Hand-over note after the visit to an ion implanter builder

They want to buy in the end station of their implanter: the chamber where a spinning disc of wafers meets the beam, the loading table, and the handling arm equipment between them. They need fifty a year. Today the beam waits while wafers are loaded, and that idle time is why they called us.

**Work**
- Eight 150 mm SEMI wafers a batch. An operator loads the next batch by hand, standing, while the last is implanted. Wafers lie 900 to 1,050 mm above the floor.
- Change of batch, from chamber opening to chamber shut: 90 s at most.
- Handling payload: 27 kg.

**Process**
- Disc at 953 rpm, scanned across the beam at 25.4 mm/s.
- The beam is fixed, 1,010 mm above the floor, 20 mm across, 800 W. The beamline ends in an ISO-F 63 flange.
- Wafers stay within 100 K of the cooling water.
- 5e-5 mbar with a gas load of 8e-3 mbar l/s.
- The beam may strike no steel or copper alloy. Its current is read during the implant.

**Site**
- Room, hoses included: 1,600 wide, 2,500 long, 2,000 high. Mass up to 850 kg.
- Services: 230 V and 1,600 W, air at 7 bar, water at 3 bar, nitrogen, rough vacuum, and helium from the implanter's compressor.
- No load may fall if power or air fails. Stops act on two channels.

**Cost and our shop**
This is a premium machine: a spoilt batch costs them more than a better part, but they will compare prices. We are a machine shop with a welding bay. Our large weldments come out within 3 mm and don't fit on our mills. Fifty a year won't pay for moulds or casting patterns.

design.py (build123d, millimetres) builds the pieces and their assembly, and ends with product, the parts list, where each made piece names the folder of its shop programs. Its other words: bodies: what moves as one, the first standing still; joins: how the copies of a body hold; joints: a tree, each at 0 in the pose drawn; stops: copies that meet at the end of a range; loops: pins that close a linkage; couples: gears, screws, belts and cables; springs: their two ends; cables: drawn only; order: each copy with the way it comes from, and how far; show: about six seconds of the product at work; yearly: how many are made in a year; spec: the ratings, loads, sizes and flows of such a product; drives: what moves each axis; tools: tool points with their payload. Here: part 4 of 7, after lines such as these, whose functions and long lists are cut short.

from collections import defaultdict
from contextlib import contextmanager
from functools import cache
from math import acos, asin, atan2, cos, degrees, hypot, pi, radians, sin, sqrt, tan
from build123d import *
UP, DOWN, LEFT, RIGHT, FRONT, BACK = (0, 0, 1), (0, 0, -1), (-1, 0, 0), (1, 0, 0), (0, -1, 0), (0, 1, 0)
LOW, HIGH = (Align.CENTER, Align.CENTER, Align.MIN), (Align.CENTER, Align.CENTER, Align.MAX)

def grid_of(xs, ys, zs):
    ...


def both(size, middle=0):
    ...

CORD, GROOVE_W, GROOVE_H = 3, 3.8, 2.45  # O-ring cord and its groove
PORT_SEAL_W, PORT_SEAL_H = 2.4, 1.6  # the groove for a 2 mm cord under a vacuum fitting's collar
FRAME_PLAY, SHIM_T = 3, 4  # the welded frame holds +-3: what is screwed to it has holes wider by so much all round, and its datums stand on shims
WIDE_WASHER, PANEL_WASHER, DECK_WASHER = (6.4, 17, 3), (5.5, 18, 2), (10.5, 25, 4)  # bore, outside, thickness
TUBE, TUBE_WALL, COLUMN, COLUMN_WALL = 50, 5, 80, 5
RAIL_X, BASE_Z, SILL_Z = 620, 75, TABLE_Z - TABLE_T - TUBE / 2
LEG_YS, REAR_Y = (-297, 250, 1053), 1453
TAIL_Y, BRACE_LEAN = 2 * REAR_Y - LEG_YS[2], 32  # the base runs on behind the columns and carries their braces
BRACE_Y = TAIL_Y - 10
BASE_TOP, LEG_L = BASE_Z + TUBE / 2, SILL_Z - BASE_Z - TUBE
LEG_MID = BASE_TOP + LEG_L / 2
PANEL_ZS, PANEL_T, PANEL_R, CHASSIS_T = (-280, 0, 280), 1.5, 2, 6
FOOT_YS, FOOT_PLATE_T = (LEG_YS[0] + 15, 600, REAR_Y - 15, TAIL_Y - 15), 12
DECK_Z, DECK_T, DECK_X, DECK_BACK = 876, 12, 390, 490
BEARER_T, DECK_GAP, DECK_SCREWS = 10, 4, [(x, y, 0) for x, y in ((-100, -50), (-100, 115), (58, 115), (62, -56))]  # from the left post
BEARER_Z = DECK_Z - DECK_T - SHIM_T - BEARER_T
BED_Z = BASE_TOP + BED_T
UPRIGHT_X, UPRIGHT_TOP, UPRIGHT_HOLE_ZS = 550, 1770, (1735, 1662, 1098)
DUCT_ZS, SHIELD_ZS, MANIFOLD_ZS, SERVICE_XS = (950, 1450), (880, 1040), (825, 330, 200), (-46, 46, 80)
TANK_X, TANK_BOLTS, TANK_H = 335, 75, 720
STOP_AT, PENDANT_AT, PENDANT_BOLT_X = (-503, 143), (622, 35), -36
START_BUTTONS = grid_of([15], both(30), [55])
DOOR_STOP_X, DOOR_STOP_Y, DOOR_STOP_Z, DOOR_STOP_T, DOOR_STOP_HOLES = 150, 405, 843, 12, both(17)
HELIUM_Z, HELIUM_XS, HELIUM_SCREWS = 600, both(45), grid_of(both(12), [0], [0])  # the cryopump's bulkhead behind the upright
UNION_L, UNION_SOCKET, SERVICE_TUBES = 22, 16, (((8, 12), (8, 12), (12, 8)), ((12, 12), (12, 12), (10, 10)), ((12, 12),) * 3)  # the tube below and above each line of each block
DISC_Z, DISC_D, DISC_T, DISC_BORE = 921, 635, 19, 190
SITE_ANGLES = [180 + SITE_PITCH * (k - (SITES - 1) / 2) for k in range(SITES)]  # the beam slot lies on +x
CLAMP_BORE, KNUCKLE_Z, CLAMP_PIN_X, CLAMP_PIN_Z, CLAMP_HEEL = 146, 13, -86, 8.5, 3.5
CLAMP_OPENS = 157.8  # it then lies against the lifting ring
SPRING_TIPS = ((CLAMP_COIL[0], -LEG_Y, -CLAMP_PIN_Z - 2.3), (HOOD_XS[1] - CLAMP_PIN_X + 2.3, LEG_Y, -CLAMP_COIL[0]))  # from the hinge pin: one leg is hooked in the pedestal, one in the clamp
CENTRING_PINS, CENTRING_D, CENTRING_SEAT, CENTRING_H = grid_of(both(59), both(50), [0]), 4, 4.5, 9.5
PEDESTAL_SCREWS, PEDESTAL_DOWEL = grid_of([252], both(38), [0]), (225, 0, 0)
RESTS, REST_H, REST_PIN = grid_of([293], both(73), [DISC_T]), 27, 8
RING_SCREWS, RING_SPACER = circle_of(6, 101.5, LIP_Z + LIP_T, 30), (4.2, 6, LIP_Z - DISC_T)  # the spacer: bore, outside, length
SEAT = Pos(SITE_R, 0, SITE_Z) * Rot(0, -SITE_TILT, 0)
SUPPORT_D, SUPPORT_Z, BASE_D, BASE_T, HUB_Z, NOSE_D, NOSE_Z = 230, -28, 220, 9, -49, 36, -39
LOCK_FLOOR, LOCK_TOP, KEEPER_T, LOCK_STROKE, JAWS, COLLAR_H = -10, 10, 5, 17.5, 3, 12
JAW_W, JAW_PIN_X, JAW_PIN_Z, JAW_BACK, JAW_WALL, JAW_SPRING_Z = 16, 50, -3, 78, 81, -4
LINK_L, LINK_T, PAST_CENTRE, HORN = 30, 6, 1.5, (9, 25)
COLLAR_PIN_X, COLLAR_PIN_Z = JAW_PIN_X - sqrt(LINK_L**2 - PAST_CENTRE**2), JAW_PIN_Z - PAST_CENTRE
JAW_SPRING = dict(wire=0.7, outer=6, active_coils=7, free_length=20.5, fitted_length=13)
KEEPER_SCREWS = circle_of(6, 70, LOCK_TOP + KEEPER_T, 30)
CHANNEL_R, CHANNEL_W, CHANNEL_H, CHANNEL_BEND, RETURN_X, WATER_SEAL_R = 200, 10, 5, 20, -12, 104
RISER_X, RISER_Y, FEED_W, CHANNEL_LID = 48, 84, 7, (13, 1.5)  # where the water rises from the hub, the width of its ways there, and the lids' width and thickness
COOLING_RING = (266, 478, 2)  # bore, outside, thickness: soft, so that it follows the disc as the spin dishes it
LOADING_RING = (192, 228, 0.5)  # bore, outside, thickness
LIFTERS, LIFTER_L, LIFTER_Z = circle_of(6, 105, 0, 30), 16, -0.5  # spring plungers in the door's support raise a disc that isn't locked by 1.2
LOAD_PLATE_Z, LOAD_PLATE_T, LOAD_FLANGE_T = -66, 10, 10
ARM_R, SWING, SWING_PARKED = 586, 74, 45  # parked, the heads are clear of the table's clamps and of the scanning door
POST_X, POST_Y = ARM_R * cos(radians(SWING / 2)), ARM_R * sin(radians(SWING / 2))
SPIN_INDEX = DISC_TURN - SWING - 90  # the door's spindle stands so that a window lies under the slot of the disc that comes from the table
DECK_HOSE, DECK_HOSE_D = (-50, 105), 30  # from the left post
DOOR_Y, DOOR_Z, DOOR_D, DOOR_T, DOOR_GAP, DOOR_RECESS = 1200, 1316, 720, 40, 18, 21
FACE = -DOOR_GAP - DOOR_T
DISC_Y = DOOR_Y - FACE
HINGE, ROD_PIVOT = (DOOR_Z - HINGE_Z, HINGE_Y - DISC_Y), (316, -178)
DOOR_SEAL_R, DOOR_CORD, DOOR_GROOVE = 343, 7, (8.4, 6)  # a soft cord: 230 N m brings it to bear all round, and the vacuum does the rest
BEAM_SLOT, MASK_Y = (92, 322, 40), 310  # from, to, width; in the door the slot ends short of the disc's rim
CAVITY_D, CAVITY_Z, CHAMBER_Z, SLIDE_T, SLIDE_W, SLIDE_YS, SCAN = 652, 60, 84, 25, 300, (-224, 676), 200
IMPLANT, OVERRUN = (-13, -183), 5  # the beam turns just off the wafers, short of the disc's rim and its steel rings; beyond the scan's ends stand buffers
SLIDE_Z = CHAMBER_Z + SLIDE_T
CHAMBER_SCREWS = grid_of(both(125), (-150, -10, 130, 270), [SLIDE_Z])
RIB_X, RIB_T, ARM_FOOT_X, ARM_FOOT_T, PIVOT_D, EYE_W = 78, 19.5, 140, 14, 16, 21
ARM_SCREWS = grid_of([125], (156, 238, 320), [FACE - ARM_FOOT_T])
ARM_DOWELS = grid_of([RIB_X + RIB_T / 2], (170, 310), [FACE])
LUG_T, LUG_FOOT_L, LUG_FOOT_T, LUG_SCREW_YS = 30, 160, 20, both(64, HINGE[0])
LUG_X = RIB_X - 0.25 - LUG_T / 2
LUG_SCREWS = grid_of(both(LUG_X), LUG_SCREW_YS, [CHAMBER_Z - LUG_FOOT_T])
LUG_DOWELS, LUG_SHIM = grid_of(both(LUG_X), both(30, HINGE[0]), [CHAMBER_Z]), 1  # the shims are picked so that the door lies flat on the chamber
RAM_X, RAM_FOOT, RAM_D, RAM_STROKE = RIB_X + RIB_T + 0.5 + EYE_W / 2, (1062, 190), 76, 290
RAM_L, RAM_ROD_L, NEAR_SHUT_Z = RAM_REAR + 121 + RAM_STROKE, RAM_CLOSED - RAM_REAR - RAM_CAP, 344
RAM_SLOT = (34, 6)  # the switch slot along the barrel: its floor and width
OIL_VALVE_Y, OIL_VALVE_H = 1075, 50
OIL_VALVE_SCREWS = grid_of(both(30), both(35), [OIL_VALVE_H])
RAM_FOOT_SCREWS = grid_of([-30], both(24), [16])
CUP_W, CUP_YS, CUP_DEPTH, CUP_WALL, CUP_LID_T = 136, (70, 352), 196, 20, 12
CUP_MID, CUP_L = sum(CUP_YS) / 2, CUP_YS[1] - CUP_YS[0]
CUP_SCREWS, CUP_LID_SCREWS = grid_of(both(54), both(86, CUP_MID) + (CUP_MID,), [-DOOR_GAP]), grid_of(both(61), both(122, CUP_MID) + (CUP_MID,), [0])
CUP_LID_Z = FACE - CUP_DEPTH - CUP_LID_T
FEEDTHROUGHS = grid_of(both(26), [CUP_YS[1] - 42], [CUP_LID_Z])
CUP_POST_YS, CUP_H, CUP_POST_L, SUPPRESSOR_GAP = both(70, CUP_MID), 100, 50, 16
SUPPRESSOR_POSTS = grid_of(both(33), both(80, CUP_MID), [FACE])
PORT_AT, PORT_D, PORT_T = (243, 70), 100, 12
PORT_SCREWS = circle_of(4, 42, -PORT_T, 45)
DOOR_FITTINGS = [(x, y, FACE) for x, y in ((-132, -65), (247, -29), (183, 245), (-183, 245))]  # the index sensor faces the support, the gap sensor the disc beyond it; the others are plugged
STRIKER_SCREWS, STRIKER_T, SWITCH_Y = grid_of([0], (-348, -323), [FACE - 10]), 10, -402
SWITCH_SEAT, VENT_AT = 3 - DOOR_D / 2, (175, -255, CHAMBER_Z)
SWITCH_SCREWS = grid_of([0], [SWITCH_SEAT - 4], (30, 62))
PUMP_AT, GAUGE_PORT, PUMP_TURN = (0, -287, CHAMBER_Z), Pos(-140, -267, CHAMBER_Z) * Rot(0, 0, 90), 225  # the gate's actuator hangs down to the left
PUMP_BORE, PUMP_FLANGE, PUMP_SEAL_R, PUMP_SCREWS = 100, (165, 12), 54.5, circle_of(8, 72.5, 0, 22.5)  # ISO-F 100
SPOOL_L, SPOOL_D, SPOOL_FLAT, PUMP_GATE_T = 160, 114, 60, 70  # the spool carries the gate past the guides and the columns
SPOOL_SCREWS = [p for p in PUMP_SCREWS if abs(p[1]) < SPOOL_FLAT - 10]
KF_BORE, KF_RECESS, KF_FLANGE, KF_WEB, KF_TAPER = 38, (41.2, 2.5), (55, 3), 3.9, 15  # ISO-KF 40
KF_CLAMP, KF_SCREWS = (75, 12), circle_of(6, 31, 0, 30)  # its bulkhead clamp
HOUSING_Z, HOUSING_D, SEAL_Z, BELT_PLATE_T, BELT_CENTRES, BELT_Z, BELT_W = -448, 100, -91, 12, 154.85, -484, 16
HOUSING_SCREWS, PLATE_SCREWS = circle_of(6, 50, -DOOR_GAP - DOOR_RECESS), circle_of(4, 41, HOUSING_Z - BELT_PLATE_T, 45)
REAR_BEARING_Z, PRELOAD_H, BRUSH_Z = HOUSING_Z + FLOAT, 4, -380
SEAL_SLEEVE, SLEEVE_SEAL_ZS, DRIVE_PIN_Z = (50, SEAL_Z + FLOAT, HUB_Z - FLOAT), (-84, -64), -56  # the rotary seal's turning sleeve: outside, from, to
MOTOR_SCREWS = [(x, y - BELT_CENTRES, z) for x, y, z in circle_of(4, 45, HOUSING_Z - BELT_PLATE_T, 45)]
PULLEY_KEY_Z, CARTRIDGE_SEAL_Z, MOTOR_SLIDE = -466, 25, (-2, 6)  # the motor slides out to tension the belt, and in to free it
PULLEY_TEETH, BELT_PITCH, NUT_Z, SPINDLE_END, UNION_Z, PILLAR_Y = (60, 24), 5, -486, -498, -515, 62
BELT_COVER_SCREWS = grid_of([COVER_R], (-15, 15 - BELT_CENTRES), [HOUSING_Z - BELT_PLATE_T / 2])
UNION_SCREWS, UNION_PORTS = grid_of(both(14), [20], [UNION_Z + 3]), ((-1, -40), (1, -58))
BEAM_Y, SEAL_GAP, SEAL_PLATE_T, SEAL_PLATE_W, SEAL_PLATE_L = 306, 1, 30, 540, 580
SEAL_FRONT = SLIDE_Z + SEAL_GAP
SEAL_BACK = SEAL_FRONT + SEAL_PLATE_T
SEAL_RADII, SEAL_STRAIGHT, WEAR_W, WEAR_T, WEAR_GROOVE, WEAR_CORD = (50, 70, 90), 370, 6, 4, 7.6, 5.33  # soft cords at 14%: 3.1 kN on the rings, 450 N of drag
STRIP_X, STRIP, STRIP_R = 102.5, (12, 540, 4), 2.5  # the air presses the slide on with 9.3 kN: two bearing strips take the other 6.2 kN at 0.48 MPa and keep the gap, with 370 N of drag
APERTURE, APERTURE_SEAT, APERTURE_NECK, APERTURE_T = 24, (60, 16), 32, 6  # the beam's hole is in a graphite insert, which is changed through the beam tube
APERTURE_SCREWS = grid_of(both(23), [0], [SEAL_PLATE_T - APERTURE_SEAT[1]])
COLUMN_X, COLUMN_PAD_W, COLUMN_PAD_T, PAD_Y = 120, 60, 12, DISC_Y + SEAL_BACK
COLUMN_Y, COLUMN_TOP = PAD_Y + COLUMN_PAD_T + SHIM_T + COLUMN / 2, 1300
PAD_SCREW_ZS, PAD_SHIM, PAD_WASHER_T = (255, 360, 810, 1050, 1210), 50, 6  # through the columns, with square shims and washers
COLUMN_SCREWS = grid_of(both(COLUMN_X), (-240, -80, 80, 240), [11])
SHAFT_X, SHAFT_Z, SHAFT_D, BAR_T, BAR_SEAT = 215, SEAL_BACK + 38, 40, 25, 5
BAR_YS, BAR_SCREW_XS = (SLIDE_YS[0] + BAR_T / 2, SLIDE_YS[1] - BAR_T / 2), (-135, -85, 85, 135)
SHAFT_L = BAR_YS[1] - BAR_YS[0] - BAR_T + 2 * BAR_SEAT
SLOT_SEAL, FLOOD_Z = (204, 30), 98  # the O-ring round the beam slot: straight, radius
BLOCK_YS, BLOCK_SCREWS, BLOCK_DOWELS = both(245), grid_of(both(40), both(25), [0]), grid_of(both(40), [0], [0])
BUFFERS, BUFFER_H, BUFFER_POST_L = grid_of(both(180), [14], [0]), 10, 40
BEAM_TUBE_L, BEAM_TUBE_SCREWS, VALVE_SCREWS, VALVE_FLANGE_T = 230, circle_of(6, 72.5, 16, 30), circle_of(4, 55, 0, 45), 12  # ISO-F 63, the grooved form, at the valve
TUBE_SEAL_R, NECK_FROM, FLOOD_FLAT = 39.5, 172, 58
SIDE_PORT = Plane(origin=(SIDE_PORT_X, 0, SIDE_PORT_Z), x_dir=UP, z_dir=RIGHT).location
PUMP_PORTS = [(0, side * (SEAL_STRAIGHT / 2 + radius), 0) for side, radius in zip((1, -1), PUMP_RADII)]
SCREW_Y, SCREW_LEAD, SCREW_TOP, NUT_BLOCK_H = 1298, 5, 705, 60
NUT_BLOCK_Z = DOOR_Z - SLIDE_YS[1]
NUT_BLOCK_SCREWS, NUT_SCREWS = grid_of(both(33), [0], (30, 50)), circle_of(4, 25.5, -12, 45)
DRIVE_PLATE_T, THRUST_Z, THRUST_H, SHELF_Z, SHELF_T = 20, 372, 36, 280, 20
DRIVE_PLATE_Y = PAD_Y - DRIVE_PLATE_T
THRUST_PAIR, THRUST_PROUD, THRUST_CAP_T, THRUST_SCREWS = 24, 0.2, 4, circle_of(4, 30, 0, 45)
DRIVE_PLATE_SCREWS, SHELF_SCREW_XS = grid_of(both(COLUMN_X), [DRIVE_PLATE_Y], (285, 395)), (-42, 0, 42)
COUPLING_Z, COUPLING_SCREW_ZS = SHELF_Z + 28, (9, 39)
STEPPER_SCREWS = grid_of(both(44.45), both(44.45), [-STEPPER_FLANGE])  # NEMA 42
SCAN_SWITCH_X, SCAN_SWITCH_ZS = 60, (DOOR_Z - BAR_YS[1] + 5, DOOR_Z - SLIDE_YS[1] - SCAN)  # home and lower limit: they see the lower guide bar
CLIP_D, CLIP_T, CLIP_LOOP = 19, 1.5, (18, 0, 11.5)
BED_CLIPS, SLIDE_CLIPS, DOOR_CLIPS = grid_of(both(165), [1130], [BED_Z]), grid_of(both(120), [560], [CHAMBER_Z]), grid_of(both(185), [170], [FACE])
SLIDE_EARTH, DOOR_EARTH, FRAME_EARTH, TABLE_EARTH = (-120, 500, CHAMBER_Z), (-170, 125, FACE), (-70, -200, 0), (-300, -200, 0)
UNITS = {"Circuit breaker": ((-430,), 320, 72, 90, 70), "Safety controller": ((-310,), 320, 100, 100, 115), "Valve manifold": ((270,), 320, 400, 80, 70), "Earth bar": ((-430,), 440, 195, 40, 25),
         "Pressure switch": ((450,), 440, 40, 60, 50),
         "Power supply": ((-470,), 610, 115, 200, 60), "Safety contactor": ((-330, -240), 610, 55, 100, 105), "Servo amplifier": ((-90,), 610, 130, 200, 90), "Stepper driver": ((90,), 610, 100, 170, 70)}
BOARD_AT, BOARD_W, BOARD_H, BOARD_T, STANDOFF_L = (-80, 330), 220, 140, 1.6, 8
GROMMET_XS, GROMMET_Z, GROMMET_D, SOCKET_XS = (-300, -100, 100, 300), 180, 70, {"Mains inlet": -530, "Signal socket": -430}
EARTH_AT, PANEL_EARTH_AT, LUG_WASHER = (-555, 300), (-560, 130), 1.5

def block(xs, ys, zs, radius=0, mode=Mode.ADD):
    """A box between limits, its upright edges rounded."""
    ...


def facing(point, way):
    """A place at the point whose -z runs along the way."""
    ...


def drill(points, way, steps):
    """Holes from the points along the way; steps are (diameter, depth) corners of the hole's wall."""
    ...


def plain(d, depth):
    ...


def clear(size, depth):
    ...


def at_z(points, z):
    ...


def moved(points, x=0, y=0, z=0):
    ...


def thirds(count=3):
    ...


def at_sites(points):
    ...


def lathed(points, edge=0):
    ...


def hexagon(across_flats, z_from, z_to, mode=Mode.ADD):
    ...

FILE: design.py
@cache
def make_duct():
    """Cable trunking; x = 0 lies on the upright."""
    with BuildPart() as p:
        block((-40, 0), both(20), (DUCT_ZS[0] - 70, DUCT_ZS[1] + 75), 2)
        block((-38, -2), both(18), (DUCT_ZS[0] - 70, DUCT_ZS[1] + 75), 1, Mode.SUBTRACT)
        drill(grid_of([-40], [0], DUCT_ZS), RIGHT, [*plain(12, 20), (5.5, 20), (5.5, 40)])
    return p.part


def gland():
    """M16 cable gland on a box; z = 0 is the wall."""
    with BuildPart() as p:
        add(lathed([(0, -1), (8, -1), (8, 6), (10.5, 6), (10.5, 19), (7.5, 25), (0, 25)]))
        hexagon(19, 0, 3.5)
    return p.part


@cache
def make_stop_base():
    with BuildPart() as p:
        block(both(41), both(41), (0, 30), 6)
        block(both(38), both(38), (12, 30), 4, Mode.SUBTRACT)
        block(both(7), (-42, -39), (8, 39), 1)
        add(facing((-41, 0, 16), RIGHT) * gland())
        drill(grid_of(both(28), [0], [0]), UP, plain(4, 10))
        drill([(0, 0, 0)], UP, plain(12, 12))
    return p.part


@cache
def make_stop_lid():
    with BuildPart() as p:
        block(both(41), both(41), (30, 58), 6)
        block(both(38), both(38), (30, 54), 4, Mode.SUBTRACT)
        block(both(7), (-42, -39), (30, 39), mode=Mode.SUBTRACT)
        drill([(0, 0, 58)], DOWN, plain(30, 4))
    return p.part


@cache
def make_mushroom():
    with BuildPart() as p:
        with BuildSketch(Plane.XZ):
            with BuildLine():
                Polyline((0, 98), (0, 40), (15, 40), (15, 62), (47, 62), (47, 68))
                ThreePointArc((47, 68), (28, 90), (0, 98))
            make_face()
        revolve(axis=Axis.Z)
    return p.part


@cache
def make_start_station():
    with BuildPart() as p:
        block(both(44), both(60), (0, 55), 5)
        add(facing((-44, 0, 20), RIGHT) * gland())
        drill(grid_of([PENDANT_BOLT_X], both(40), [0]), UP, plain(4, 10))
        drill([(PENDANT_BOLT_X, 0, 0)], UP, plain(12, 30))
        drill(START_BUTTONS, DOWN, plain(22, 20))
    return p.part


@cache
def make_start_button():
    return lathed([(0, -18), (11, -18), (11, 0), (15, 0), (15, 8, 1), (12, 8), (12, 6), (0, 6)])

@cache
def make_main_switch():
    """The handle on its plate; z = 0 is the panel's outside, and its M22 x 1 neck points to -z."""
    with BuildPart() as p:
        block(both(32), both(32), (0, 6), 5)
        Cylinder(11, 14, align=HIGH)
        add(lathed([(0, 6), (24, 6), (24, 16, 1), (0, 16)]))
        block(both(6), both(26), (16, 32), 4)
    return p.part


@cache
def make_switch_block():
    with BuildPart() as p:
        block(both(25), both(25), (-PANEL_T - 60, -PANEL_T), 4)
        drill([(0, 0, -PANEL_T)], DOWN, plain(22, 14))
    return p.part


@cache
def panel_button(head, height):
    """z = 0 is the panel's outside, and its M22 x 1 neck points to -z."""
    return lathed([(0, -14), (11, -14), (11, 0), (15, 0), (15, height - 10), (head / 2, height - 10), (head / 2, height, 3), (0, height)])


@cache
def make_contact_block():
    with BuildPart() as p:
        block(both(15), both(20), (-PANEL_T - 45, -PANEL_T), 3)
        drill([(0, 0, -PANEL_T)], DOWN, plain(22, 14))
    return p.part


@cache
def electrical_unit(name):
    """A boxed unit with two mounting ears and a row of terminals or valves; z = 0 lies on the chassis."""
    _, _, width, height, depth = UNITS[name]
    with BuildPart() as p:
        block(both(width / 2), both(height / 2), (0, depth - 12), 3)
        block(both(12), both(height / 2 + 14), (0, 3), 3)
        with Locations((0, 0, depth - 12)), GridLocations(24, 1, max(width // 24, 1), 1):
            Box(19, height - 24, 12, align=LOW)
        drill(grid_of([0], both(height / 2 + 7), [0]), UP, clear(4, 3))
    return p.part


@cache
def make_standoff():
    """M3 x 8, male and female."""
    with BuildPart() as p:
        hexagon(5.5, 0, STANDOFF_L)
        Cylinder(1.5, 5, align=HIGH)
        drill([(0, 0, STANDOFF_L)], DOWN, plain(3, 6))
    return p.part


@cache
def make_grommet():
    inner, seat, rim = GROMMET_D / 2 - 7, GROMMET_D / 2, GROMMET_D / 2 + 5
    return lathed([(inner, -3), (rim, -3), (rim, 0), (seat, 0), (seat, PANEL_T), (rim, PANEL_T), (rim, PANEL_T + 3), (inner, PANEL_T + 3)], 1)


@cache
def make_deck_grommet():
    inner, seat = DECK_HOSE_D / 2 - 4, DECK_HOSE_D / 2 + 0.4
    return lathed([(inner, -DECK_T - 2), (seat, -DECK_T - 2), (seat, 0), (seat + 4, 0), (seat + 4, 3), (inner, 3)], 1)


@cache
def panel_connector():
    """z = 0 is the panel's outside."""
    with BuildPart() as p:
        add(lathed([(0, -20), (19.5, -20), (19.5, 28), (17, 28), (17, 8), (0, 8)]))
        block(both(36), both(24), (0, 6), 6)
        drill(grid_of(both(28), [0], [0]), UP, plain(4, 6))
    return p.part


# ---------------------------------------------------------------- places, bodies and order of assembly
places, bodies, joins, order = defaultdict(list), {"frame": []}, [], []
joints, stops, loops, couples, springs, drives, earths = [], [], [], [], [], [], {}
benches = [order]
WORLD = Location()
STANDARD_NAMES = {"ISO4762": "Cap screw", "ISO7380": "Button screw", "ISO10642": "Countersunk screw", "ISO4026": "Set screw", "ISO2338": "Dowel", "ISO4032": "Nut",
                  "ISO4035": "Thin nut", "ISO7040": "Insert nut", "ISO7089": "Washer", "DIN137": "Wave washer", "ROD": "Tie rod", "STUD": "Clinch stud", "CLINCH": "Clinch nut", "MAGNET": "Magnet", "ORING": "O-ring"}
PATCHED, PLAIN = ("ISO4762", "ISO10642", "ISO4026"), {"ORING": "rubber NBR", **dict.fromkeys(("ISO2338", "ISO7089", "STUD", "CLINCH"), "stainless steel 303"), "MAGNET": "neodymium"}
standards = {}


def point(frame, p):
    return [round(v, 3) for v in (frame * Pos(*p)).position]


def heading(frame, way):
    return [round(v, 5) for v in (frame * Pos(*way)).position - frame.position]


def place(piece, body, location):
    """One more copy of the piece, on this body."""
    family = piece.split()[0]
    if family in STANDARD_NAMES:
        code, piece = piece, piece.replace(family, STANDARD_NAMES[family])
        standards[piece] = {"bought": code, "material": PLAIN[family]} if family in PLAIN else {"bought": f"{code} stainless" + " with locking patch" * (family in PATCHED)}
    places[piece].append(location)
    name = f"{piece}-{len(places[piece])}"
    bodies.setdefault(body, []).append(name)
    return name


def step(names, frame=WORLD, way=None, travel=0, **more):
    benches[-1].append({"put": list(names), **({"from": heading(frame, way), "travel": travel} if way else {}), **more})


def put(piece, body, frame, spot=WORLD, way=None, travel=0, to=(), **more):
    """Places a copy (or a list of them), as the next step; to: (copy, join) pairs."""
    names = [place(piece, body, frame * s) for s in (spot if isinstance(spot, list) else [spot])]
    step(names, frame, way, travel, **more)
    joins.extend([name, other, how] for name in names for other, how in to)
    return names if isinstance(spot, list) else names[0]


def screw(code, body, frame, points, way, to=(), aside=None):
    """aside: where it comes from, if something stands over its head."""
    out, travel = -Vector(way), float(code.split("x")[-1]) + 2
    way_in = {"path": [heading(frame, tuple(out * travel)), heading(frame, aside)]} if aside else {"way": tuple(out), "travel": travel}
    return put(code, body, frame, [facing(p, way) for p in points], to=to, **way_in)


def pin(code, body, frame, points, way, to, travel=0):
    """Dowels, driven along the way until their tips stand at the points."""
    return put(code, body, frame, [facing(p, way) for p in points], tuple(-v for v in way), travel or float(code.split("x")[-1]) + 2, [(to, "press")])


def seal(size, body, frame, z, x=0, y=0, tight_in=None):
    return put(f"ORING {size}", body, frame, Pos(x, y, z), to=[(tight_in, "press")] if tight_in else [], in_place="opened")


def earth(body, frame, spot, way, length):
    """An earth lug on a screw of its own; gives the end of its lead."""
    seat = frame * facing(spot, way)
    put("Earth lug", body, seat, WORLD, UP, 10)
    screw(f"ISO7380 M5x{length}", body, seat, [(0, 0, LUG_WASHER)], DOWN)
    return body, seat


def panel_earth(seat, sheet):
    """The same on a stud in a sheet; z = 0 is the sheet's outside."""
    put("STUD M5x10", "frame", seat, WORLD, DOWN, 12, [(sheet, "press")])
    put("Earth lug", "frame", seat, Pos(0, 0, PANEL_T), UP, 10)
    put("ISO4032 M5", "frame", seat, Pos(0, 0, PANEL_T + LUG_WASHER), UP, 10)
    return "frame", seat * Pos(0, 0, PANEL_T)


def clips(body, frame, spots, way):
    """The left and the right cable clip, each with its loop outward."""
    seats = [frame * facing(spot, way) * Rot(0, 0, turn) for spot, turn in zip(spots, (180, 0))]
    for seat in seats:
        put("Cable clip", body, seat, WORLD, UP, 10)
        screw("ISO7380 M6x12", body, seat, [(0, 0, CLIP_T)], DOWN)
    return seats


def pair(pieces, owners, frame, spots, way, travel):
    """The fixed and the moving part of a bought unit, in one step."""
    names = [place(piece, body, frame * spot) for piece, body, spot in zip(pieces, owners, spots)]
    step(names, frame, way, travel)
    return names


def bearing(name, fixed, moving, frame, z, way, travel, housing=None):
    """Without a housing to be pressed into, its outer ring floats."""
    outer, inner = pair((f"{name} outer ring", f"{name} inner ring"), (fixed, moving), frame, [Pos(0, 0, z)] * 2, way, travel)
    joins.extend([[outer, housing, "press"]] if housing else [])
    return inner


@contextmanager
def bench(name, frame, way, travel, **more):
    """What is put inside is built aside, and then goes in as one."""
    benches.append([])
    yield
    order.append({"group": name, "steps": benches.pop()})
    step([f"@{name}"], frame, way, travel, **more)


def vacuum_fitting(piece, body, seats, travel, d=10):
    """Each is screwed in with its O-ring under its collar."""
    for seat in seats:
        with bench(f"{piece} with its ring {len(places[piece]) + 1}", seat, UP, travel):
            put(piece, body, seat)
            seal(f"{d}x2", body, seat, PORT_SEAL_H / 2)


def kf_fitting(piece, body, port, turn=0):
    """On its centring ring, held down by the two halves of a bulkhead clamp."""
    with bench(f"{piece} centring ring", port, UP, 10):
        put("Centring ring", body, port)
        seal("42x5", body, port, KF_WEB / 2)
    unit = put(piece, body, port, Pos(0, 0, KF_WEB) * Rot(0, 0, turn), UP, 30)
    for angle, y in ((0, 90), (180, -90)):
        put("Bulkhead clamp", body, port, Rot(0, 0, angle), to=[(unit, "clamp")], path=[heading(port, (0, y, 0)), heading(port, (0, 0, 200))])
    for spot in at_z(KF_SCREWS, KF_CLAMP[1]):
        screw("ISO4762 M5x20", body, port, [spot], DOWN, aside=(0, 90 if spot[1] > 0 else -90, 0))


def panel_screws(length, frame, points, way):
    """Into the frame, each on a washer that covers its oversize hole."""
    seats = [facing(p, way) for p in points]
    put("Panel washer", "frame", frame, seats, tuple(-v for v in way), 10)
    screw(f"ISO7380 M5x{length}", "frame", frame, [tuple((seat * Pos(0, 0, PANEL_WASHER[2])).position) for seat in seats], way)


def joint(name, kind, on, moves, frame, at, axis, span=None, **more):
    joints.append({"name": name, "type": kind, "on": on, "moves": moves, "at": point(frame, at), "axis": heading(frame, axis), **({"range": span} if span else {}), **more})


def stop(name, at, *between):
    stops.append({"joint": name, "at": at, "between": list(between)})


def drive(name, by, rated, peak, speed):
    drives.append({"joint": name, "by": list(by), "rated": rated, "peak": peak, "speed": speed})


def weld(*others):
    return [(other, "weld") for other in others]


# ---- welded frame; MIG fillets
rails = [put("Base rail", "frame", WORLD, Pos(-RAIL_X, 0, BASE_Z))]
crosses = [put("Cross rail", "frame", WORLD, Pos(0, y, BASE_Z), UP, 60, weld(rails[0])) for y in LEG_YS]
crosses.append(put("Rear rail", "frame", WORLD, Pos(0, REAR_Y, BASE_Z), UP, 60, weld(rails[0])))
crosses.append(put("Cross rail", "frame", WORLD, Pos(0, TAIL_Y, BASE_Z), UP, 60, weld(rails[0])))
rails.append(put("Base rail", "frame", WORLD, Pos(RAIL_X, 0, BASE_Z), RIGHT, 60, weld(*crosses)))
stringers = [put("Stringer", "frame", WORLD, [Pos(x, (REAR_Y + y) / 2, BASE_Z) for x in both(COLUMN_X)], UP, 60, weld(crosses[3], far)) for y, far in ((LEG_YS[2], crosses[2]), (TAIL_Y, crosses[4]))]
sills = []
for rail, side in zip(rails, (-1, 1)):
    put("Foot plate", "frame", WORLD, [Pos(side * RAIL_X, y, BASE_Z - TUBE / 2 - FOOT_PLATE_T) for y in FOOT_YS], (side, 0, 0), 60, weld(rail))
    legs = put("Cabinet leg", "frame", WORLD, [Pos(side * RAIL_X, y, LEG_MID) * Rot(0, 90 - 90 * side, 0) for y in LEG_YS[:2]], UP, 60, weld(rail))
    legs.append(put("Leg", "frame", WORLD, Pos(side * RAIL_X, LEG_YS[2], LEG_MID), UP, 60, weld(rail)))
    sills.append(put("Sill", "frame", WORLD, Pos(side * RAIL_X, 0, SILL_Z), UP, 60, weld(*legs)))
beams = [put("Cross rail", "frame", WORLD, Pos(0, y, SILL_Z), UP, 60, weld(*sills)) for y in LEG_YS[:2]]
put("Spindle plate", "frame", WORLD, Pos(0, 0, DISC_Z + LOAD_PLATE_Z - LOAD_PLATE_T), UP, 60, weld(*beams))
put("Deck bearer", "frame", WORLD, Pos(-POST_X, POST_Y, BEARER_Z), UP, 60, weld(sills[0], beams[1]))
put("Deck bearer", "frame", WORLD, Pos(POST_X, POST_Y, BEARER_Z + BEARER_T) * Rot(0, 180, 0), UP, 60, weld(sills[1], beams[1]))
put("Door stop", "frame", WORLD, [Pos(DOOR_STOP_X, 0, DOOR_STOP_Z), Pos(-DOOR_STOP_X, 0, DOOR_STOP_Z + DOOR_STOP_T) * Rot(0, 180, 0)], BACK, 60, weld(beams[1]))
bed = put("Bed plate", "frame", WORLD, Pos(0, 0, BASE_TOP), UP, 60, weld(*crosses[2:4], *stringers[0]))
for x, stringer in zip(both(COLUMN_X), stringers[1]):
    column = put("Column", "frame", WORLD, Pos(x, COLUMN_Y, 0), UP, 60, weld(bed))
    put("Column sleeve", "frame", WORLD, [facing(p, BACK) for p in grid_of([x], [COLUMN_Y + COLUMN / 2], PAD_SCREW_ZS)], BACK, COLUMN + 5, weld(column))
    put("Brace", "frame", WORLD, Pos(x, BRACE_Y, BASE_TOP) * Rot(BRACE_LEAN, 0, 0), BACK, 60, weld(column, stringer, crosses[4]))
UPRIGHT = Pos(UPRIGHT_X, REAR_Y, 0)
put("Upright", "frame", UPRIGHT, WORLD, UP, 60, weld(crosses[3]))
FEET = grid_of(both(RAIL_X), FOOT_YS, [0])
put("ISO4032 M12", "frame", WORLD, [facing(p, UP) for p in at_z(FEET, BASE_Z - TUBE / 2 - FOOT_PLATE_T)], DOWN, 15)
put("Levelling foot", "frame", WORLD, [Pos(p) for p in FEET], DOWN, 40)
FRAME_CLIPS = clips("frame", WORLD, BED_CLIPS, DOWN)

# ---- the datums: each is machined loose, shimmed to a frame level on the painted frame, and screwed down
decks = []
for side, spot in ((-1, Pos(-POST_X, POST_Y, DECK_Z - DECK_T)), (1, Pos(POST_X, POST_Y, DECK_Z) * Rot(0, 180, 0))):
    holes = [(side * (POST_X - x), POST_Y + y, BEARER_Z) for x, y, _ in DECK_SCREWS]
    put("Deck shim", "frame", WORLD, [Pos(p) for p in moved(holes, z=BEARER_T)], UP, 40)
    decks.append(put("Deck", "frame", WORLD, spot, UP, 60))
    put("Deck washer", "frame", WORLD, [facing(p, UP) for p in holes], DOWN, 10)
    screw("ISO4762 M10x30", "frame", WORLD, moved(holes, z=-DECK_WASHER[2]), UP)
for x, piece in zip(both(COLUMN_X), ("Plain column pad", "Column pad")):
    holes = grid_of([x], [COLUMN_Y + COLUMN / 2], PAD_SCREW_ZS)
    put("Column shim", "frame", WORLD, [facing(p, FRONT) for p in moved(holes, y=-COLUMN - SHIM_T)], FRONT, 20)
    put(piece, "frame", WORLD, Pos(x, PAD_Y + COLUMN_PAD_T, 0) * Rot(90, 0, 0), FRONT, 60)
    put("Column washer", "frame", WORLD, [facing(p, FRONT) for p in holes], BACK, 10)
    screw("ISO4762 M10x100", "frame", WORLD, moved(holes, y=PAD_WASHER_T), FRONT)

# ---- the lowered door's stops, and the switches for door down, scan home and the scan's lower limit; each is set by its thread and locked
REST_Z, STOP_TOP = DISC_Z + FACE, DOOR_STOP_Z + DOOR_STOP_T
REST_XS, DOWN_SWITCH_X = both(DOOR_STOP_X + DOOR_STOP_HOLES[0]), DOOR_STOP_X + DOOR_STOP_HOLES[1]
door_rests = screw("ISO4762 M12x35", "frame", WORLD, grid_of(REST_XS, [DOOR_STOP_Y], [REST_Z - 35]), UP)
put("ISO4035 M12", "frame", WORLD, [Pos(x, DOOR_STOP_Y, STOP_TOP) for x in REST_XS], UP, 12)
put("Limit switch", "frame", WORLD, facing((DOWN_SWITCH_X, DOOR_STOP_Y, REST_Z - 1.5), UP), DOWN, 25)
put("ISO4035 M12x1", "frame", WORLD, facing((DOWN_SWITCH_X, DOOR_STOP_Y, DOOR_STOP_Z), UP), DOWN, 40)
put("Limit switch", "frame", WORLD, [facing((SCAN_SWITCH_X, PAD_Y - 1, z), FRONT) for z in SCAN_SWITCH_ZS], BACK, 20)
put("ISO4035 M12x1", "frame", WORLD, [facing((SCAN_SWITCH_X, PAD_Y + COLUMN_PAD_T, z), FRONT) for z in SCAN_SWITCH_ZS], BACK, 45)

# ---- seal plate and beam tube
DOOR = Pos(0, DISC_Y, DOOR_Z) * Rot(-90, 0, 0)
BEAM = DOOR * Pos(0, BEAM_Y, SEAL_FRONT)
BEHIND = BEAM * Pos(0, 0, SEAL_PLATE_T)
with bench("seal plate", BEAM, DOWN, 400):
    seal_plate = put("Seal plate", "frame", BEAM)
    for size in ("Inner", "Middle", "Outer"):
        put(f"{size} seal cord", "frame", BEAM, Pos(0, 0, WEAR_GROOVE - (WEAR_GROOVE - WEAR_T + SEAL_GAP) / 2), DOWN, 12, [(seal_plate, "press")])  # stretched into its groove
        put(f"{size} wear ring", "frame", BEAM, Pos(0, 0, -SEAL_GAP), DOWN, 12)
    put("Bearing strip", "frame", BEAM, [Pos(x, 0, -SEAL_GAP) for x in both(STRIP_X)], DOWN, 12)  # shut into their pockets by the slide plate
    put("Beam aperture", "frame", BEAM, WORLD, UP, 35)
    screw("ISO4762 M4x12", "frame", BEAM, moved(APERTURE_SCREWS, z=APERTURE_T), DOWN)
    for x, y, _ in grid_of(both(SHAFT_X), BLOCK_YS, [0]):
        seat = BEAM * Pos(x, y, SHAFT_Z - SEAL_FRONT)
        pin("ISO2338 8x20", "frame", seat, at_z(BLOCK_DOWELS, SEAL_BACK - SHAFT_Z - 10), DOWN, seal_plate)
        put("Bearing block", "frame", seat, WORLD, UP, 20)
        put("Linear bearing", "frame", seat, Pos(0, 40, 0) * Rot(90, 0, 0), FRONT, 85)
        screw("ISO4026 M6x8", "frame", seat, [(0, 0, 38 - 0.02)], DOWN)
        screw("ISO4762 M8x70", "frame", seat, at_z(BLOCK_SCREWS, 16), DOWN)
    with bench("beam tube", BEHIND, UP, 20):
        put("Beam tube", "frame", BEHIND)
        for z in (GROOVE_H / 2, BEAM_TUBE_L - GROOVE_H / 2):
            seal("76x3", "frame", BEHIND, z)
    screw("ISO4762 M6x25", "frame", BEHIND, BEAM_TUBE_SCREWS, DOWN)
    vacuum_fitting("Electron source", "frame", [BEHIND * facing((0, FLOOD_FLAT, FLOOD_Z), FRONT)], 30, 20)
    vacuum_fitting("Tube elbow M10", "frame", [BEHIND * Pos(p) * Rot(0, 0, 90) for p in PUMP_PORTS], 12)
screw("ISO4762 M10x30", "frame", BEAM, COLUMN_SCREWS, UP)
put("Gate valve", "frame", BEHIND, Pos(0, 0, BEAM_TUBE_L), UP, 50)
for x, y, z in at_z(VALVE_SCREWS, BEAM_TUBE_L - VALVE_FLANGE_T):
    screw("ISO4762 M8x25", "frame", BEHIND, [(x, y, z)], UP, aside=(2 * x, 2 * y, 0))
kf_fitting("Roughing valve", "frame", BEHIND * SIDE_PORT, -90)

# ---- chamber on its slide
TOP_BAR = DOOR * Pos(0, BAR_YS[0] + BAR_T / 2, SLIDE_Z) * Rot(90, 0, 0) * Rot(0, 180, 0)
LOW_BAR = DOOR * Pos(0, BAR_YS[1] - BAR_T / 2, SLIDE_Z) * Rot(90, 0, 0)
with bench("chamber", DOOR, DOWN, 150):
    slide = put("Slide plate", "chamber", DOOR)
    put("Slot seal", "chamber", DOOR, Pos(0, (BEAM_SLOT[0] + BEAM_SLOT[1]) / 2, CHAMBER_Z + GROOVE_H / 2), DOWN, 10)
    chamber = put("Chamber", "chamber", DOOR, WORLD, DOWN, 20)
    screw("ISO4762 M8x30", "chamber", DOOR, moved(CHAMBER_SCREWS, z=-9), DOWN)
    pin("ISO2338 8x20", "chamber", DOOR, moved(LUG_DOWELS, z=10), UP, slide)
    put("Lug shim", "chamber", DOOR, [Pos(x, 0, CHAMBER_Z - LUG_SHIM) for x in both(LUG_X)], DOWN, 20)
    put("Hinge lug", "chamber", DOOR, [Pos(x, 0, 0) for x in both(LUG_X)], DOWN, 20)
    screw("ISO4762 M10x35", "chamber", DOOR, LUG_SCREWS, UP)
    put("Guide bar", "chamber", LOW_BAR, WORLD, BACK, 20)
    screw("ISO4762 M8x35", "chamber", LOW_BAR, grid_of(BAR_SCREW_XS, [20], [-BAR_T / 2]), FRONT)
    put("Buffer post", "chamber", LOW_BAR, [Pos(p) for p in BUFFERS], UP, 15)
    buffers = put("Scan buffer", "chamber", LOW_BAR, [Pos(p) for p in at_z(BUFFERS, BUFFER_POST_L)], UP, 15)
    put("Switch bracket", "chamber", DOOR, Pos(0, SWITCH_SEAT, 0), FRONT, 20)
    screw("ISO4762 M6x16", "chamber", DOOR, SWITCH_SCREWS, BACK)
    put("Door switch", "chamber", DOOR, Pos(0, SWITCH_Y, SWITCH_SCREWS[0][2] - 22), DOWN, 20)
    put("Barrel nut", "chamber", DOOR, Pos(0, SWITCH_Y, SWITCH_SCREWS[0][2] - 18), UP, 14)
    vacuum_fitting("Vent valve", "chamber", [DOOR * Pos(VENT_AT) * Rot(0, 0, -25)], 12)
    CHAMBER_CLIPS = clips("chamber", DOOR, SLIDE_CLIPS, UP)
    earths["chamber"] = earth("chamber", DOOR, SLIDE_EARTH, UP, 10)
SHAFT_ENDS = grid_of(both(SHAFT_X), [SHAFT_Z - SLIDE_Z], [-BAR_T])
put("Guide shaft", "chamber", LOW_BAR, [Pos(p) for p in at_z(SHAFT_ENDS, -BAR_SEAT)], UP, SHAFT_L)
with bench("top guide bar", TOP_BAR, None, 0, path=[[0, 0, 2 * BAR_SEAT], [0, 150, 0]]):
    put("Guide bar", "chamber", TOP_BAR)
    buffers += put("Scan buffer", "chamber", TOP_BAR, [Pos(p) for p in BUFFERS], UP, 15)
screw("ISO4762 M8x35", "chamber", TOP_BAR, grid_of(BAR_SCREW_XS, [20], [-BAR_T / 2]), FRONT)
for bar in (LOW_BAR, TOP_BAR):
    screw("ISO4762 M12x40", "chamber", bar, SHAFT_ENDS, UP)

# ---- gauge and cryopump ride on the chamber. Through gate and spool it pumps 290 l/s of water vapour: 2e-5 torr with a load of 8e-3 mbar l/s
kf_fitting("Vacuum gauge", "chamber", DOOR * GAUGE_PORT)
SPOOL = DOOR * Pos(PUMP_AT)
CRYOPUMP = SPOOL * Pos(0, 0, SPOOL_L + PUMP_GATE_T)
with bench("cryopump", SPOOL, UP, 180):
    put("Pump spool", "chamber", SPOOL)
    for z in (GROOVE_H / 2, SPOOL_L - GROOVE_H / 2):
        seal("106x3", "chamber", SPOOL, z)
    put("Pump gate", "chamber", SPOOL, Pos(0, 0, SPOOL_L) * Rot(0, 0, PUMP_TURN), UP, 20)
    for x, y, z in at_z(PUMP_SCREWS, SPOOL_L - PUMP_FLANGE[1]):
        screw("ISO4762 M8x25", "chamber", SPOOL, [(x, y, z)], UP, aside=(x, y, 0))
    with bench("cryopump with its ring", CRYOPUMP, UP, 20):
        put("Cryopump", "chamber", CRYOPUMP)
        seal("106x3", "chamber", CRYOPUMP, GROOVE_H / 2)
    for x, y, z in at_z(PUMP_SCREWS, PUMP_FLANGE[1]):
        screw("ISO4762 M8x25", "chamber", CRYOPUMP, [(x, y, z)], DOWN, aside=(x, y, 0))
for spot in at_z(SPOOL_SCREWS, PUMP_FLANGE[1]):
    screw("ISO4762 M8x25", "chamber", SPOOL, [spot], DOWN, aside=(0, -150, 0))

# ---- scan drive
SCREW = Pos(0, SCREW_Y, 0)
with bench("scan drive", WORLD, FRONT, 250):
    thrust = put("Thrust block", "frame", SCREW, Pos(0, 0, THRUST_Z))
    capped = THRUST_Z - THRUST_PROUD
    races = [bearing("Bearing 7203", "frame", "lead screw", SCREW, z, DOWN, 26, thrust) for z in (capped + THRUST_PAIR / 2, capped)]  # back to back
    put("Thrust cap", "frame", SCREW, Pos(0, 0, capped - THRUST_CAP_T), DOWN, 10)
    screw("ISO4762 M6x16", "frame", SCREW, at_z(THRUST_SCREWS, capped - THRUST_CAP_T), UP)
    lead_screw = put("Lead screw", "lead screw", SCREW, WORLD, UP, 75, [(race, "press") for race in races])
    put("Lock nut KMK3", "lead screw", SCREW, Pos(0, 0, capped - 10), DOWN, 36)
    put("Coupling", "lead screw", SCREW, Pos(0, 0, COUPLING_Z), DOWN, 25)
    put("Drive plate", "frame", WORLD, Pos(0, DRIVE_PLATE_Y + DRIVE_PLATE_T, 0) * Rot(90, 0, 0), BACK, 20)
    put("Motor shelf", "frame", SCREW, Pos(0, 0, SHELF_Z), FRONT, 150)
    screw("ISO4762 M8x35", "frame", WORLD, grid_of(SHELF_SCREW_XS, [DRIVE_PLATE_Y + DRIVE_PLATE_T], (SHELF_Z + SHELF_T / 2, THRUST_Z + THRUST_H / 2)), FRONT)
    stepper = pair(("Stepper", "Stepper rotor"), ("frame", "lead screw"), SCREW, [Pos(0, 0, SHELF_Z)] * 2, DOWN, 80)
    screw("ISO4026 M8x12", "lead screw", SCREW, [(flat + 12 - 0.02, 0, COUPLING_Z + z) for flat, z in zip((8.5, 6), COUPLING_SCREW_ZS)], LEFT)
    screw("ISO4762 M8x25", "frame", SCREW, moved(STEPPER_SCREWS, z=SHELF_Z), UP)
    with bench("scan nut", WORLD, UP, 90):
        put("Nut block", "chamber", SCREW, Pos(0, 0, NUT_BLOCK_Z))
        lead_nut = put("Lead nut", "chamber", SCREW, Pos(0, 0, NUT_BLOCK_Z), DOWN, 45)
        screw("ISO4762 M6x25", "chamber", SCREW, moved(NUT_SCREWS, z=NUT_BLOCK_Z), UP)
screw("ISO4762 M10x30", "frame", WORLD, DRIVE_PLATE_SCREWS, BACK)
screw("ISO4762 M8x80", "chamber", SCREW, moved(NUT_BLOCK_SCREWS, 0, -22, NUT_BLOCK_Z), BACK)
joint("scan", "slide", "frame", "chamber", WORLD, (SHAFT_X, DISC_Y + SHAFT_Z, DOOR_Z - BEAM_Y), UP, [-SCAN - OVERRUN, OVERRUN], after={"door": 0})
stop("scan", OVERRUN, buffers[0], seal_plate)
stop("scan", -SCAN - OVERRUN, buffers[-1], seal_plate)
joint("lead screw", "hinge", "frame", "lead screw", SCREW, (0, 0, THRUST_Z), UP)
couples.append({"follows": "lead screw", "drive": "scan", "ratio": -360 / SCREW_LEAD, "between": [lead_screw, lead_nut], "unit": True})
drive("scan", stepper, 3000, 5000, 25.4)  # 7 N m at 305 rpm, 5 mm lead, 35% efficient; the weight, the seals and the strips take 2,990 N, with the counterbalance 930

# ---- the door's oil valve
OIL_VALVE = Pos(0, OIL_VALVE_Y, BED_Z)
put("Oil valve", "frame", OIL_VALVE, WORLD, UP, 20)
screw("ISO4762 M6x60", "frame", OIL_VALVE, OIL_VALVE_SCREWS, DOWN)


def fit_disc(body, frame, after):
    """A disc with its locking ring and eight wafer sites; gives the clamp of each hinge."""
    clamps = {}
    with bench(body, frame, UP, 30):
        disc = put("Disc", body, frame)
        put("Ring spacer", body, frame, [Pos(p) for p in at_z(RING_SCREWS, DISC_T)], UP, 10)
        put("Lock spring", body, frame, [Pos(p) for p in at_z(RING_SCREWS, DISC_T)], UP, 25)
        put("Locking ring", body, frame, WORLD, UP, 40)
        pin("ISO2338 8x20", body, frame, at_sites(at_z([PEDESTAL_DOWEL], DISC_T - 10)), DOWN, disc)
        put("Clamp rest", body, frame, [Pos(p) for p in at_sites(RESTS)], UP, 12, [(disc, "press")])
        for number, angle in enumerate(SITE_ANGLES, 1):
            site, name = frame * Rot(0, 0, angle), f"{body} clamp {number}"
            seat, hinge = site * SEAT, (CLAMP_PIN_X, 0, CLAMP_PIN_Z)
            with bench(f"{body} site {number}", site, UP, 50):
                pedestal = put("Pedestal", body, site)
                put("Pad", body, seat, WORLD, UP, 15, [(pedestal, "glue")])  # silicone adhesive
                put("Centring pin", body, seat, [Pos(p) for p in CENTRING_PINS], UP, 10, [(pedestal, "press")])
                with bench(name, seat, UP, 20):
                    clamp = put("Clamp", name, seat)
                    spring = put("Clamp spring", body, seat, Pos(hinge), LEFT, 25)
                pin("Clamp pin", body, seat, [(CLAMP_PIN_X, 30, CLAMP_PIN_Z)], BACK, pedestal, 70)
            joint(name, "hinge", body, name, seat, hinge, FRONT, [0, CLAMP_OPENS], after=after)
            clamps[name] = clamp
            tips = [point(seat * Pos(hinge), tip) for tip in SPRING_TIPS]
            springs.append({"copy": spring, "from": [body, tips[0]], "to": [name, tips[1]]})
        screw("ISO10642 M6x30", body, frame, at_sites(PEDESTAL_SCREWS), UP)
    return clamps

def fit_station(name, body, frame, disc_body, turn, after, wet=False):
    """The support on a spindle's base, a disc on it, and the toggle lock that holds the disc. Only the door's support has water and lifters."""
    with bench(f"{name} support", frame, UP, 60):
        support = put("Support" if wet else "Loading support", body, frame)
        if wet:
            halves = [Pos(0, 0, -COOLING_RING[2]) * Rot(0, 0, angle) for angle in (0, 180)]
            put("Channel lid", body, frame, [half * Pos(0, 0, -CHANNEL_LID[1]) for half in halves], UP, 15, [(support, "stir")])  # tight all round
            put("Cooling ring", body, frame, halves, UP, 15, [(support, "glue")])  # heat-conducting silicone adhesive, cured under a flat plate on stops, which sets the disc's height
        else:
            put("Loading ring", body, frame, Pos(0, 0, -LOADING_RING[2]), UP, 15, [(support, "glue")])  # silicone adhesive
        pin("ISO2338 12x35", body, frame, [(0, 0, LOCK_FLOOR - 10)], DOWN, support)
        if wet:
            seal(f"{2 * WATER_SEAL_R - CORD}x3", body, frame, SUPPORT_Z + GROOVE_H / 2)
            put("ORING 6x2", body, frame, [Pos(p) for p in at_z(KEEPER_SCREWS, SUPPORT_Z + 0.8)], DOWN, 10)
            put("Disc lifter", body, frame, [Pos(p) for p in LIFTERS], UP, 30)
    clamps = fit_disc(disc_body, frame * Rot(0, 0, turn), after)
    with bench(f"{name} toggle", frame, UP, 35):
        collar = put("Lock collar", f"{name} collar", frame)
        put("Collar bush", f"{name} collar", frame, Pos(0, 0, LOCK_FLOOR), DOWN, 12, [(collar, "press")])
        for number, angle in enumerate(thirds(JAWS), 1):
            way, jaw_body, link_body = frame * Rot(0, 0, angle), f"{name} jaw {number}", f"{name} link {number}"
            with bench(link_body, way, UP, 20):
                link = put("Link", link_body, way, Pos(JAW_PIN_X, 0, JAW_PIN_Z) * Rot(90, 0, 0))
                eyes = [facing((x, LINK_T / 2, z), BACK) for x, z in ((JAW_PIN_X, JAW_PIN_Z), (COLLAR_PIN_X, COLLAR_PIN_Z))]
                put("Link bush", link_body, way, eyes, FRONT, 10, [(link, "press")])
            pin("ISO2338 4x16", f"{name} collar", way, [(COLLAR_PIN_X, JAW_W / 2, COLLAR_PIN_Z)], BACK, collar)
            jaw = put("Jaw", jaw_body, way, WORLD, RIGHT, 30)
            pin("ISO2338 4x16", jaw_body, way, [(JAW_PIN_X, JAW_W / 2, JAW_PIN_Z)], BACK, jaw)
            seat = (JAW_WALL - JAW_SPRING["fitted_length"], 0, JAW_SPRING_Z)
            spring = put("Jaw spring", jaw_body, way, facing(seat, LEFT), RIGHT, 25)
            springs.append({"copy": spring, "from": [jaw_body, point(way, seat)], "to": [body, point(way, (JAW_WALL, 0, JAW_SPRING_Z))]})
            joint(jaw_body, "slide", body, jaw_body, way, (JAW_PIN_X, 0, JAW_PIN_Z), LEFT)
            joint(link_body, "hinge", jaw_body, link_body, way, (JAW_PIN_X, 0, JAW_PIN_Z), BACK)
            loops.append({"between": [link_body, f"{name} collar"], "at": point(way, (COLLAR_PIN_X, 0, COLLAR_PIN_Z)), "axis": heading(way, BACK)})
    keeper = put("Keeper", body, frame, Pos(0, 0, LOCK_TOP), UP, 15)
    screw("ISO10642 M5x50", body, frame, KEEPER_SCREWS, DOWN)
    lifting_ring = put("Lifting ring", disc_body, frame, Rot(0, 0, turn), UP, 10)
    for hinge, clamp in clamps.items():
        stop(hinge, CLAMP_OPENS, clamp, lifting_ring)
    screw("ISO10642 M4x30", disc_body, frame * Rot(0, 0, turn), RING_SCREWS, DOWN)
    # The head's foot trips the lock and its plunger shuts it. Past centre, the disc springs' push on the jaws holds the collar on its stop
    joint(name, "slide", body, f"{name} collar", frame, (0, 0, 0), UP, [0, LOCK_STROKE], holds_by=[jaw, support])
    stop(name, 0, collar, support)
    stop(name, LOCK_STROKE, collar, keeper)


# ---- door with its spindle, disc, drive and Faraday cup
MOTOR, DOOR_DOWN, PARKED = DOOR * Pos(0, -BELT_CENTRES, HOUSING_Z), {"door": 90, "scan": 0}, {"high swing": SWING_PARKED, "low swing": -SWING_PARKED}
with bench("door", DOOR, DOWN, 150):
    door = put("Door", "door", DOOR)
    put("Door seal", "door", DOOR, Pos(0, 0, -DOOR_GAP - DOOR_GROOVE[1] / 2), UP, 10, [(door, "press")])  # stretched into its groove
    seal("112x3", "door", DOOR, FACE + GROOVE_H / 2)
    seal("65x3", "door", DOOR, FACE + GROOVE_H / 2, *PORT_AT)
    put("Port cover", "door", DOOR, Pos(*PORT_AT, FACE), DOWN, 10)
    screw("ISO4762 M6x16", "door", DOOR, moved(PORT_SCREWS, *PORT_AT, FACE + 6), UP)
    for sensor, spot in zip(("Index sensor", "Gap sensor"), DOOR_FITTINGS):
        vacuum_fitting(sensor, "door", [DOOR * facing(spot, UP)], 62)
    vacuum_fitting("Blanking plug", "door", [DOOR * facing(p, UP) for p in DOOR_FITTINGS[2:]], 12)
    HINGED_CLIPS = clips("door", DOOR, DOOR_CLIPS, UP)
    earths["door"] = earth("door", DOOR, DOOR_EARTH, UP, 10)
    put("Striker", "door", DOOR, WORLD, DOWN, 10)
    screw("ISO4762 M8x20", "door", DOOR, STRIKER_SCREWS, UP)
    for side, piece in ((-1, "Left hinge arm"), (1, "Right hinge arm")):
        pin("ISO2338 8x20", "door", DOOR, [(side * x, y, z + 10) for x, y, z in ARM_DOWELS], UP, door)
        arm = put(piece, "door", DOOR, WORLD, DOWN, 15)
        put("Hinge bush", "door", DOOR, facing((side * RIB_X, *HINGE), (-side, 0, 0)), (side, 0, 0), 22, [(arm, "press")])
        screw("ISO4762 M10x30", "door", DOOR, [(side * x, y, z) for x, y, z in ARM_SCREWS], UP)
    put("Short insulator", "door", DOOR, [facing(p, UP) for p in SUPPRESSOR_POSTS], DOWN, 10)
    put("Suppressor", "door", DOOR, Pos(0, 0, FACE - SUPPRESSOR_GAP - 4), DOWN, 10)
    screw("ISO4762 M4x10", "door", DOOR, at_z(SUPPRESSOR_POSTS, FACE - SUPPRESSOR_GAP - 4), UP)
    with bench("Faraday housing", DOOR, DOWN, 150):
        put("Faraday housing", "door", DOOR)
        put("Housing seal", "door", DOOR, Pos(0, CUP_MID, FACE - GROOVE_H / 2), UP, 10)
        put("Lid seal", "door", DOOR, Pos(0, CUP_MID, FACE - CUP_DEPTH + GROOVE_H / 2), DOWN, 10)
        with bench("Faraday cup", DOOR, DOWN, 155):
            put("Faraday lid", "door", DOOR)
            put("Long insulator", "door", DOOR, [Pos(0, y, FACE - CUP_DEPTH) for y in CUP_POST_YS], UP, 10)
            put("Faraday cup", "door", DOOR, Pos(0, 0, FACE - CUP_DEPTH + CUP_POST_L), UP, 10)
            screw("Cup screw M4x12", "door", DOOR, grid_of([0], CUP_POST_YS, [FACE - CUP_DEPTH + CUP_POST_L + 6]), DOWN)
            vacuum_fitting("Feedthrough", "door", [DOOR * facing(p, UP) for p in FEEDTHROUGHS], 20)
        screw("ISO4762 M5x16", "door", DOOR, at_z(CUP_LID_SCREWS, CUP_LID_Z + 5.5), UP)
    screw("ISO4762 M6x30", "door", DOOR, moved(CUP_SCREWS, z=-22), DOWN)
    with bench("spindle housing", DOOR, DOWN, 220):
        housing = put("Spindle housing", "door", DOOR)
        races = [bearing("Bearing 7207", "door", "spindle", DOOR, SEAL_Z - 17, UP, 60, housing)]
        with bench("rotary seal", DOOR, UP, 40):
            pair(("Rotary seal", "Seal sleeve"), ("door", "spindle"), DOOR, (Pos(0, 0, SEAL_Z), WORLD), None, 0)
            for z in SLEEVE_SEAL_ZS:
                seal("40x3", "spindle", DOOR, z)
            seal("75x3", "door", DOOR, SEAL_Z + CARTRIDGE_SEAL_Z)
    screw("ISO4762 M6x25", "door", DOOR, moved(HOUSING_SCREWS, z=-6.5), DOWN)
    with bench("spindle", DOOR, UP, 490):
        spindle = put("Spindle", "spindle", DOOR, to=[(races[0], "press")])
        put("Support base", "spindle", DOOR, Rot(0, 0, SPIN_INDEX), UP, 30, weld(spindle))  # TIG, tight all round
        pin("ISO2338 3x10", "spindle", DOOR, [(14, 0, DRIVE_PIN_Z)], LEFT, spindle)
    put("Preload spring", "door", DOOR, Pos(0, 0, REAR_BEARING_Z + 16), DOWN, 75)
    joins.append([bearing("Bearing 7206", "door", "spindle", DOOR, REAR_BEARING_Z, DOWN, 70), spindle, "press"])
    put("Earthing brush", "door", DOOR, facing((0, HOUSING_D / 2, BRUSH_Z), FRONT), BACK, 40)
    put("Pulley key", "spindle", DOOR, Pos(11, 0, PULLEY_KEY_Z), RIGHT, 10)
    with bench("belt plate", DOOR, DOWN, 320):
        put("Belt plate", "door", DOOR)
        motor = pair(("Spin motor", "Spin rotor"), ("door", "spin rotor"), MOTOR, [WORLD] * 2, UP, 45)
        screw("ISO4762 M6x16", "door", DOOR, moved(MOTOR_SCREWS, z=6.5), UP)
        put("Pillar", "door", DOOR, Pos(0, PILLAR_Y, UNION_Z + 3), DOWN, 10)
        screw("ISO4762 M5x20", "door", DOOR, [(0, PILLAR_Y, HOUSING_Z)], DOWN)
    screw("ISO4762 M6x16", "door", DOOR, moved(PLATE_SCREWS, z=6.5), UP)
    pulleys = [put("Motor pulley", "spin rotor", MOTOR, Pos(0, 0, NUT_Z - HOUSING_Z), DOWN, 30), put("Spindle pulley", "spindle", DOOR, Pos(0, 0, NUT_Z), DOWN, 55)]
    screw("ISO4026 M5x10", "spin rotor", MOTOR, [(16 - 0.02, 0, BELT_Z - HOUSING_Z + BELT_W / 2)], LEFT)
    put("Lock nut KMK5", "spindle", DOOR, Pos(0, 0, NUT_Z - 9), DOWN, 15)
    belt = put("Belt", "door", DOOR, Pos(0, 0, BELT_Z), in_place="wound")  # endless: it is slipped over the flanges with the motor slid in
    with bench("rotary union", DOOR, DOWN, 490):
        union = pair(("Union body", "Union rotor"), ("door", "spindle"), DOOR, (Pos(0, 0, UNION_Z), Pos(0, 0, SPINDLE_END)), UP, 10)
        put("Water tube", "spindle", DOOR, WORLD, UP, 30)
        put("Union stay", "door", DOOR, Pos(0, 0, UNION_Z), BACK, 30)
        screw("ISO4762 M4x10", "door", DOOR, UNION_SCREWS, DOWN)
    screw("ISO7380 M5x10", "door", DOOR, [(0, PILLAR_Y, UNION_Z)], UP)
    put("Belt cover", "door", DOOR, WORLD, DOWN, 145)
    for side in (-1, 1):
        screw("ISO7380 M4x10", "door", DOOR, [(side * x, y, z) for x, y, z in BELT_COVER_SCREWS], (-side, 0, 0))
    fit_station("door lock", "spindle", DOOR * Rot(0, 0, SPIN_INDEX), "chamber disc", 90, DOOR_DOWN, wet=True)
joint("door", "hinge", "chamber", "door", DOOR, (0, *HINGE), RIGHT, [0, 90], after={"scan": 0})
stop("door", 90, door, door_rests[0])
joint("spin", "hinge", "door", "spindle", DOOR, (0, 0, SEAL_Z), UP)
joint("spin rotor", "hinge", "door", "spin rotor", MOTOR, (0, 0, 0), UP)
couples.append({"follows": "spin rotor", "drive": "spin", "between": pulleys, "belt": belt})
drive("spin", motor, 6, 10, 953 * 6)  # 2.5 N m at 2,383 rpm, 2.5 : 1; the amplifier limits the peak to what the belt bears

# ---- door cylinders
RAM_TOP = point(DOOR, (0, *ROD_PIVOT))[1:]
RAM_LEAN = degrees(atan2(RAM_FOOT[0] - RAM_TOP[0], RAM_TOP[1] - RAM_FOOT[1]))
for side, name in ((-1, "left"), (1, "right")):
    inward, outward, face = (-side, 0, 0), (side, 0, 0), side * (RIB_X + RIB_T)
    put("Shoulder screw", "chamber", DOOR, facing((side * (LUG_X + LUG_T / 2), *HINGE), inward), outward, 45)
    foot = Pos(face, RAM_FOOT[0], BED_Z) * Rot(0, 0, 90 - 90 * side)
    put("Cylinder foot", "frame", foot, WORLD, UP, 20)
    screw("ISO4762 M8x25", "frame", foot, RAM_FOOT_SCREWS, DOWN)
    ram, rod = Pos(side * RAM_X, *RAM_FOOT) * Rot(RAM_LEAN, 0, 0), Pos(side * RAM_X, *RAM_TOP) * Rot(RAM_LEAN, 0, 0)
    unit = pair(("Door cylinder", "Door rod"), (f"{name} cylinder", f"{name} rod"), WORLD, (ram, rod), outward, 80)
    for body, pivot in (("frame", RAM_FOOT), ("door", RAM_TOP)):
        seat = facing((face, *pivot), inward)
        with bench(f"{name} {body} pivot", seat, UP, 50):
            put("Long shoulder screw", body, seat)
            put("ISO7089 M16", body, seat, Pos(0, 0, EYE_W + 1), DOWN, 45)
    joint(f"{name} cylinder", "hinge", "frame", f"{name} cylinder", ram, (0, 0, 0), RIGHT)
    joint(f"{name} rod", "slide", f"{name} cylinder", f"{name} rod", ram, (0, 0, RAM_L), UP)
    loops.append({"between": [f"{name} rod", "door"], "at": point(rod, (0, 0, 0)), "axis": RIGHT})
put("Door cylinder switch", "right cylinder", ram, Pos(RAM_SLOT[0], 0, NEAR_SHUT_Z), RIGHT, 20, [(unit[0], "clamp")])
# 63 bore at 7 bar, less a tenth, on a lever of 160 mm with the door down; shut, 103 mm gives 400 N m. 13.5 l/min is 36 mm/s: 11 to 20 deg/s
drive("door", unit, 630, 700, 20)

# ---- services on the upright
put("Oil tank", "frame", WORLD, Pos(TANK_X, REAR_Y, BASE_TOP), BACK, 150)
TANK_HOLES = grid_of(both(TANK_BOLTS, TANK_X), [REAR_Y], [BASE_TOP + 10])
screw("ISO4762 M8x70", "frame", WORLD, TANK_HOLES, DOWN)
put("ISO4032 M8", "frame", WORLD, [facing(p, UP) for p in at_z(TANK_HOLES, BASE_TOP - TUBE)], DOWN, 15)
put("Shield", "frame", UPRIGHT, Pos(0, TUBE / 2 + 3, 0) * Rot(90, 0, 0), BACK, 30)
screw("ISO7380 M5x8", "frame", UPRIGHT, grid_of([0], [TUBE / 2 + 3], SHIELD_ZS), FRONT)
put("Trunking", "frame", UPRIGHT, Pos(-TUBE / 2, 0, 0), FRONT, 60)
screw("ISO7380 M5x8", "frame", UPRIGHT, grid_of([-TUBE / 2 - 2], [0], DUCT_ZS), RIGHT)
SERVICES = [UPRIGHT * Pos(0, -TUBE / 2, z) * Rot(90, 0, 0) for z in MANIFOLD_ZS]
UNIONS = {8: "Tube union 8", 10: "Tube union 10", 12: "Tube union"}
for service, lines in zip(SERVICES, SERVICE_TUBES):
    put("Service block", "frame", service, WORLD, UP, 30)
    screw("ISO4762 M5x30", "frame", service, grid_of(both(12), [0], [24.5]), DOWN)
    for x, tubes in zip(SERVICE_XS, lines):
        for side, tube in zip((-1, 1), tubes):
            put(UNIONS[tube], "frame", service, facing((x, side * 20, 15), (0, -side, 0)), (0, side, 0), 12)
HELIUM = UPRIGHT * Pos(0, TUBE / 2, HELIUM_Z) * Rot(-90, 0, 0)
put("Helium bulkhead", "frame", HELIUM, WORLD, UP, 30)
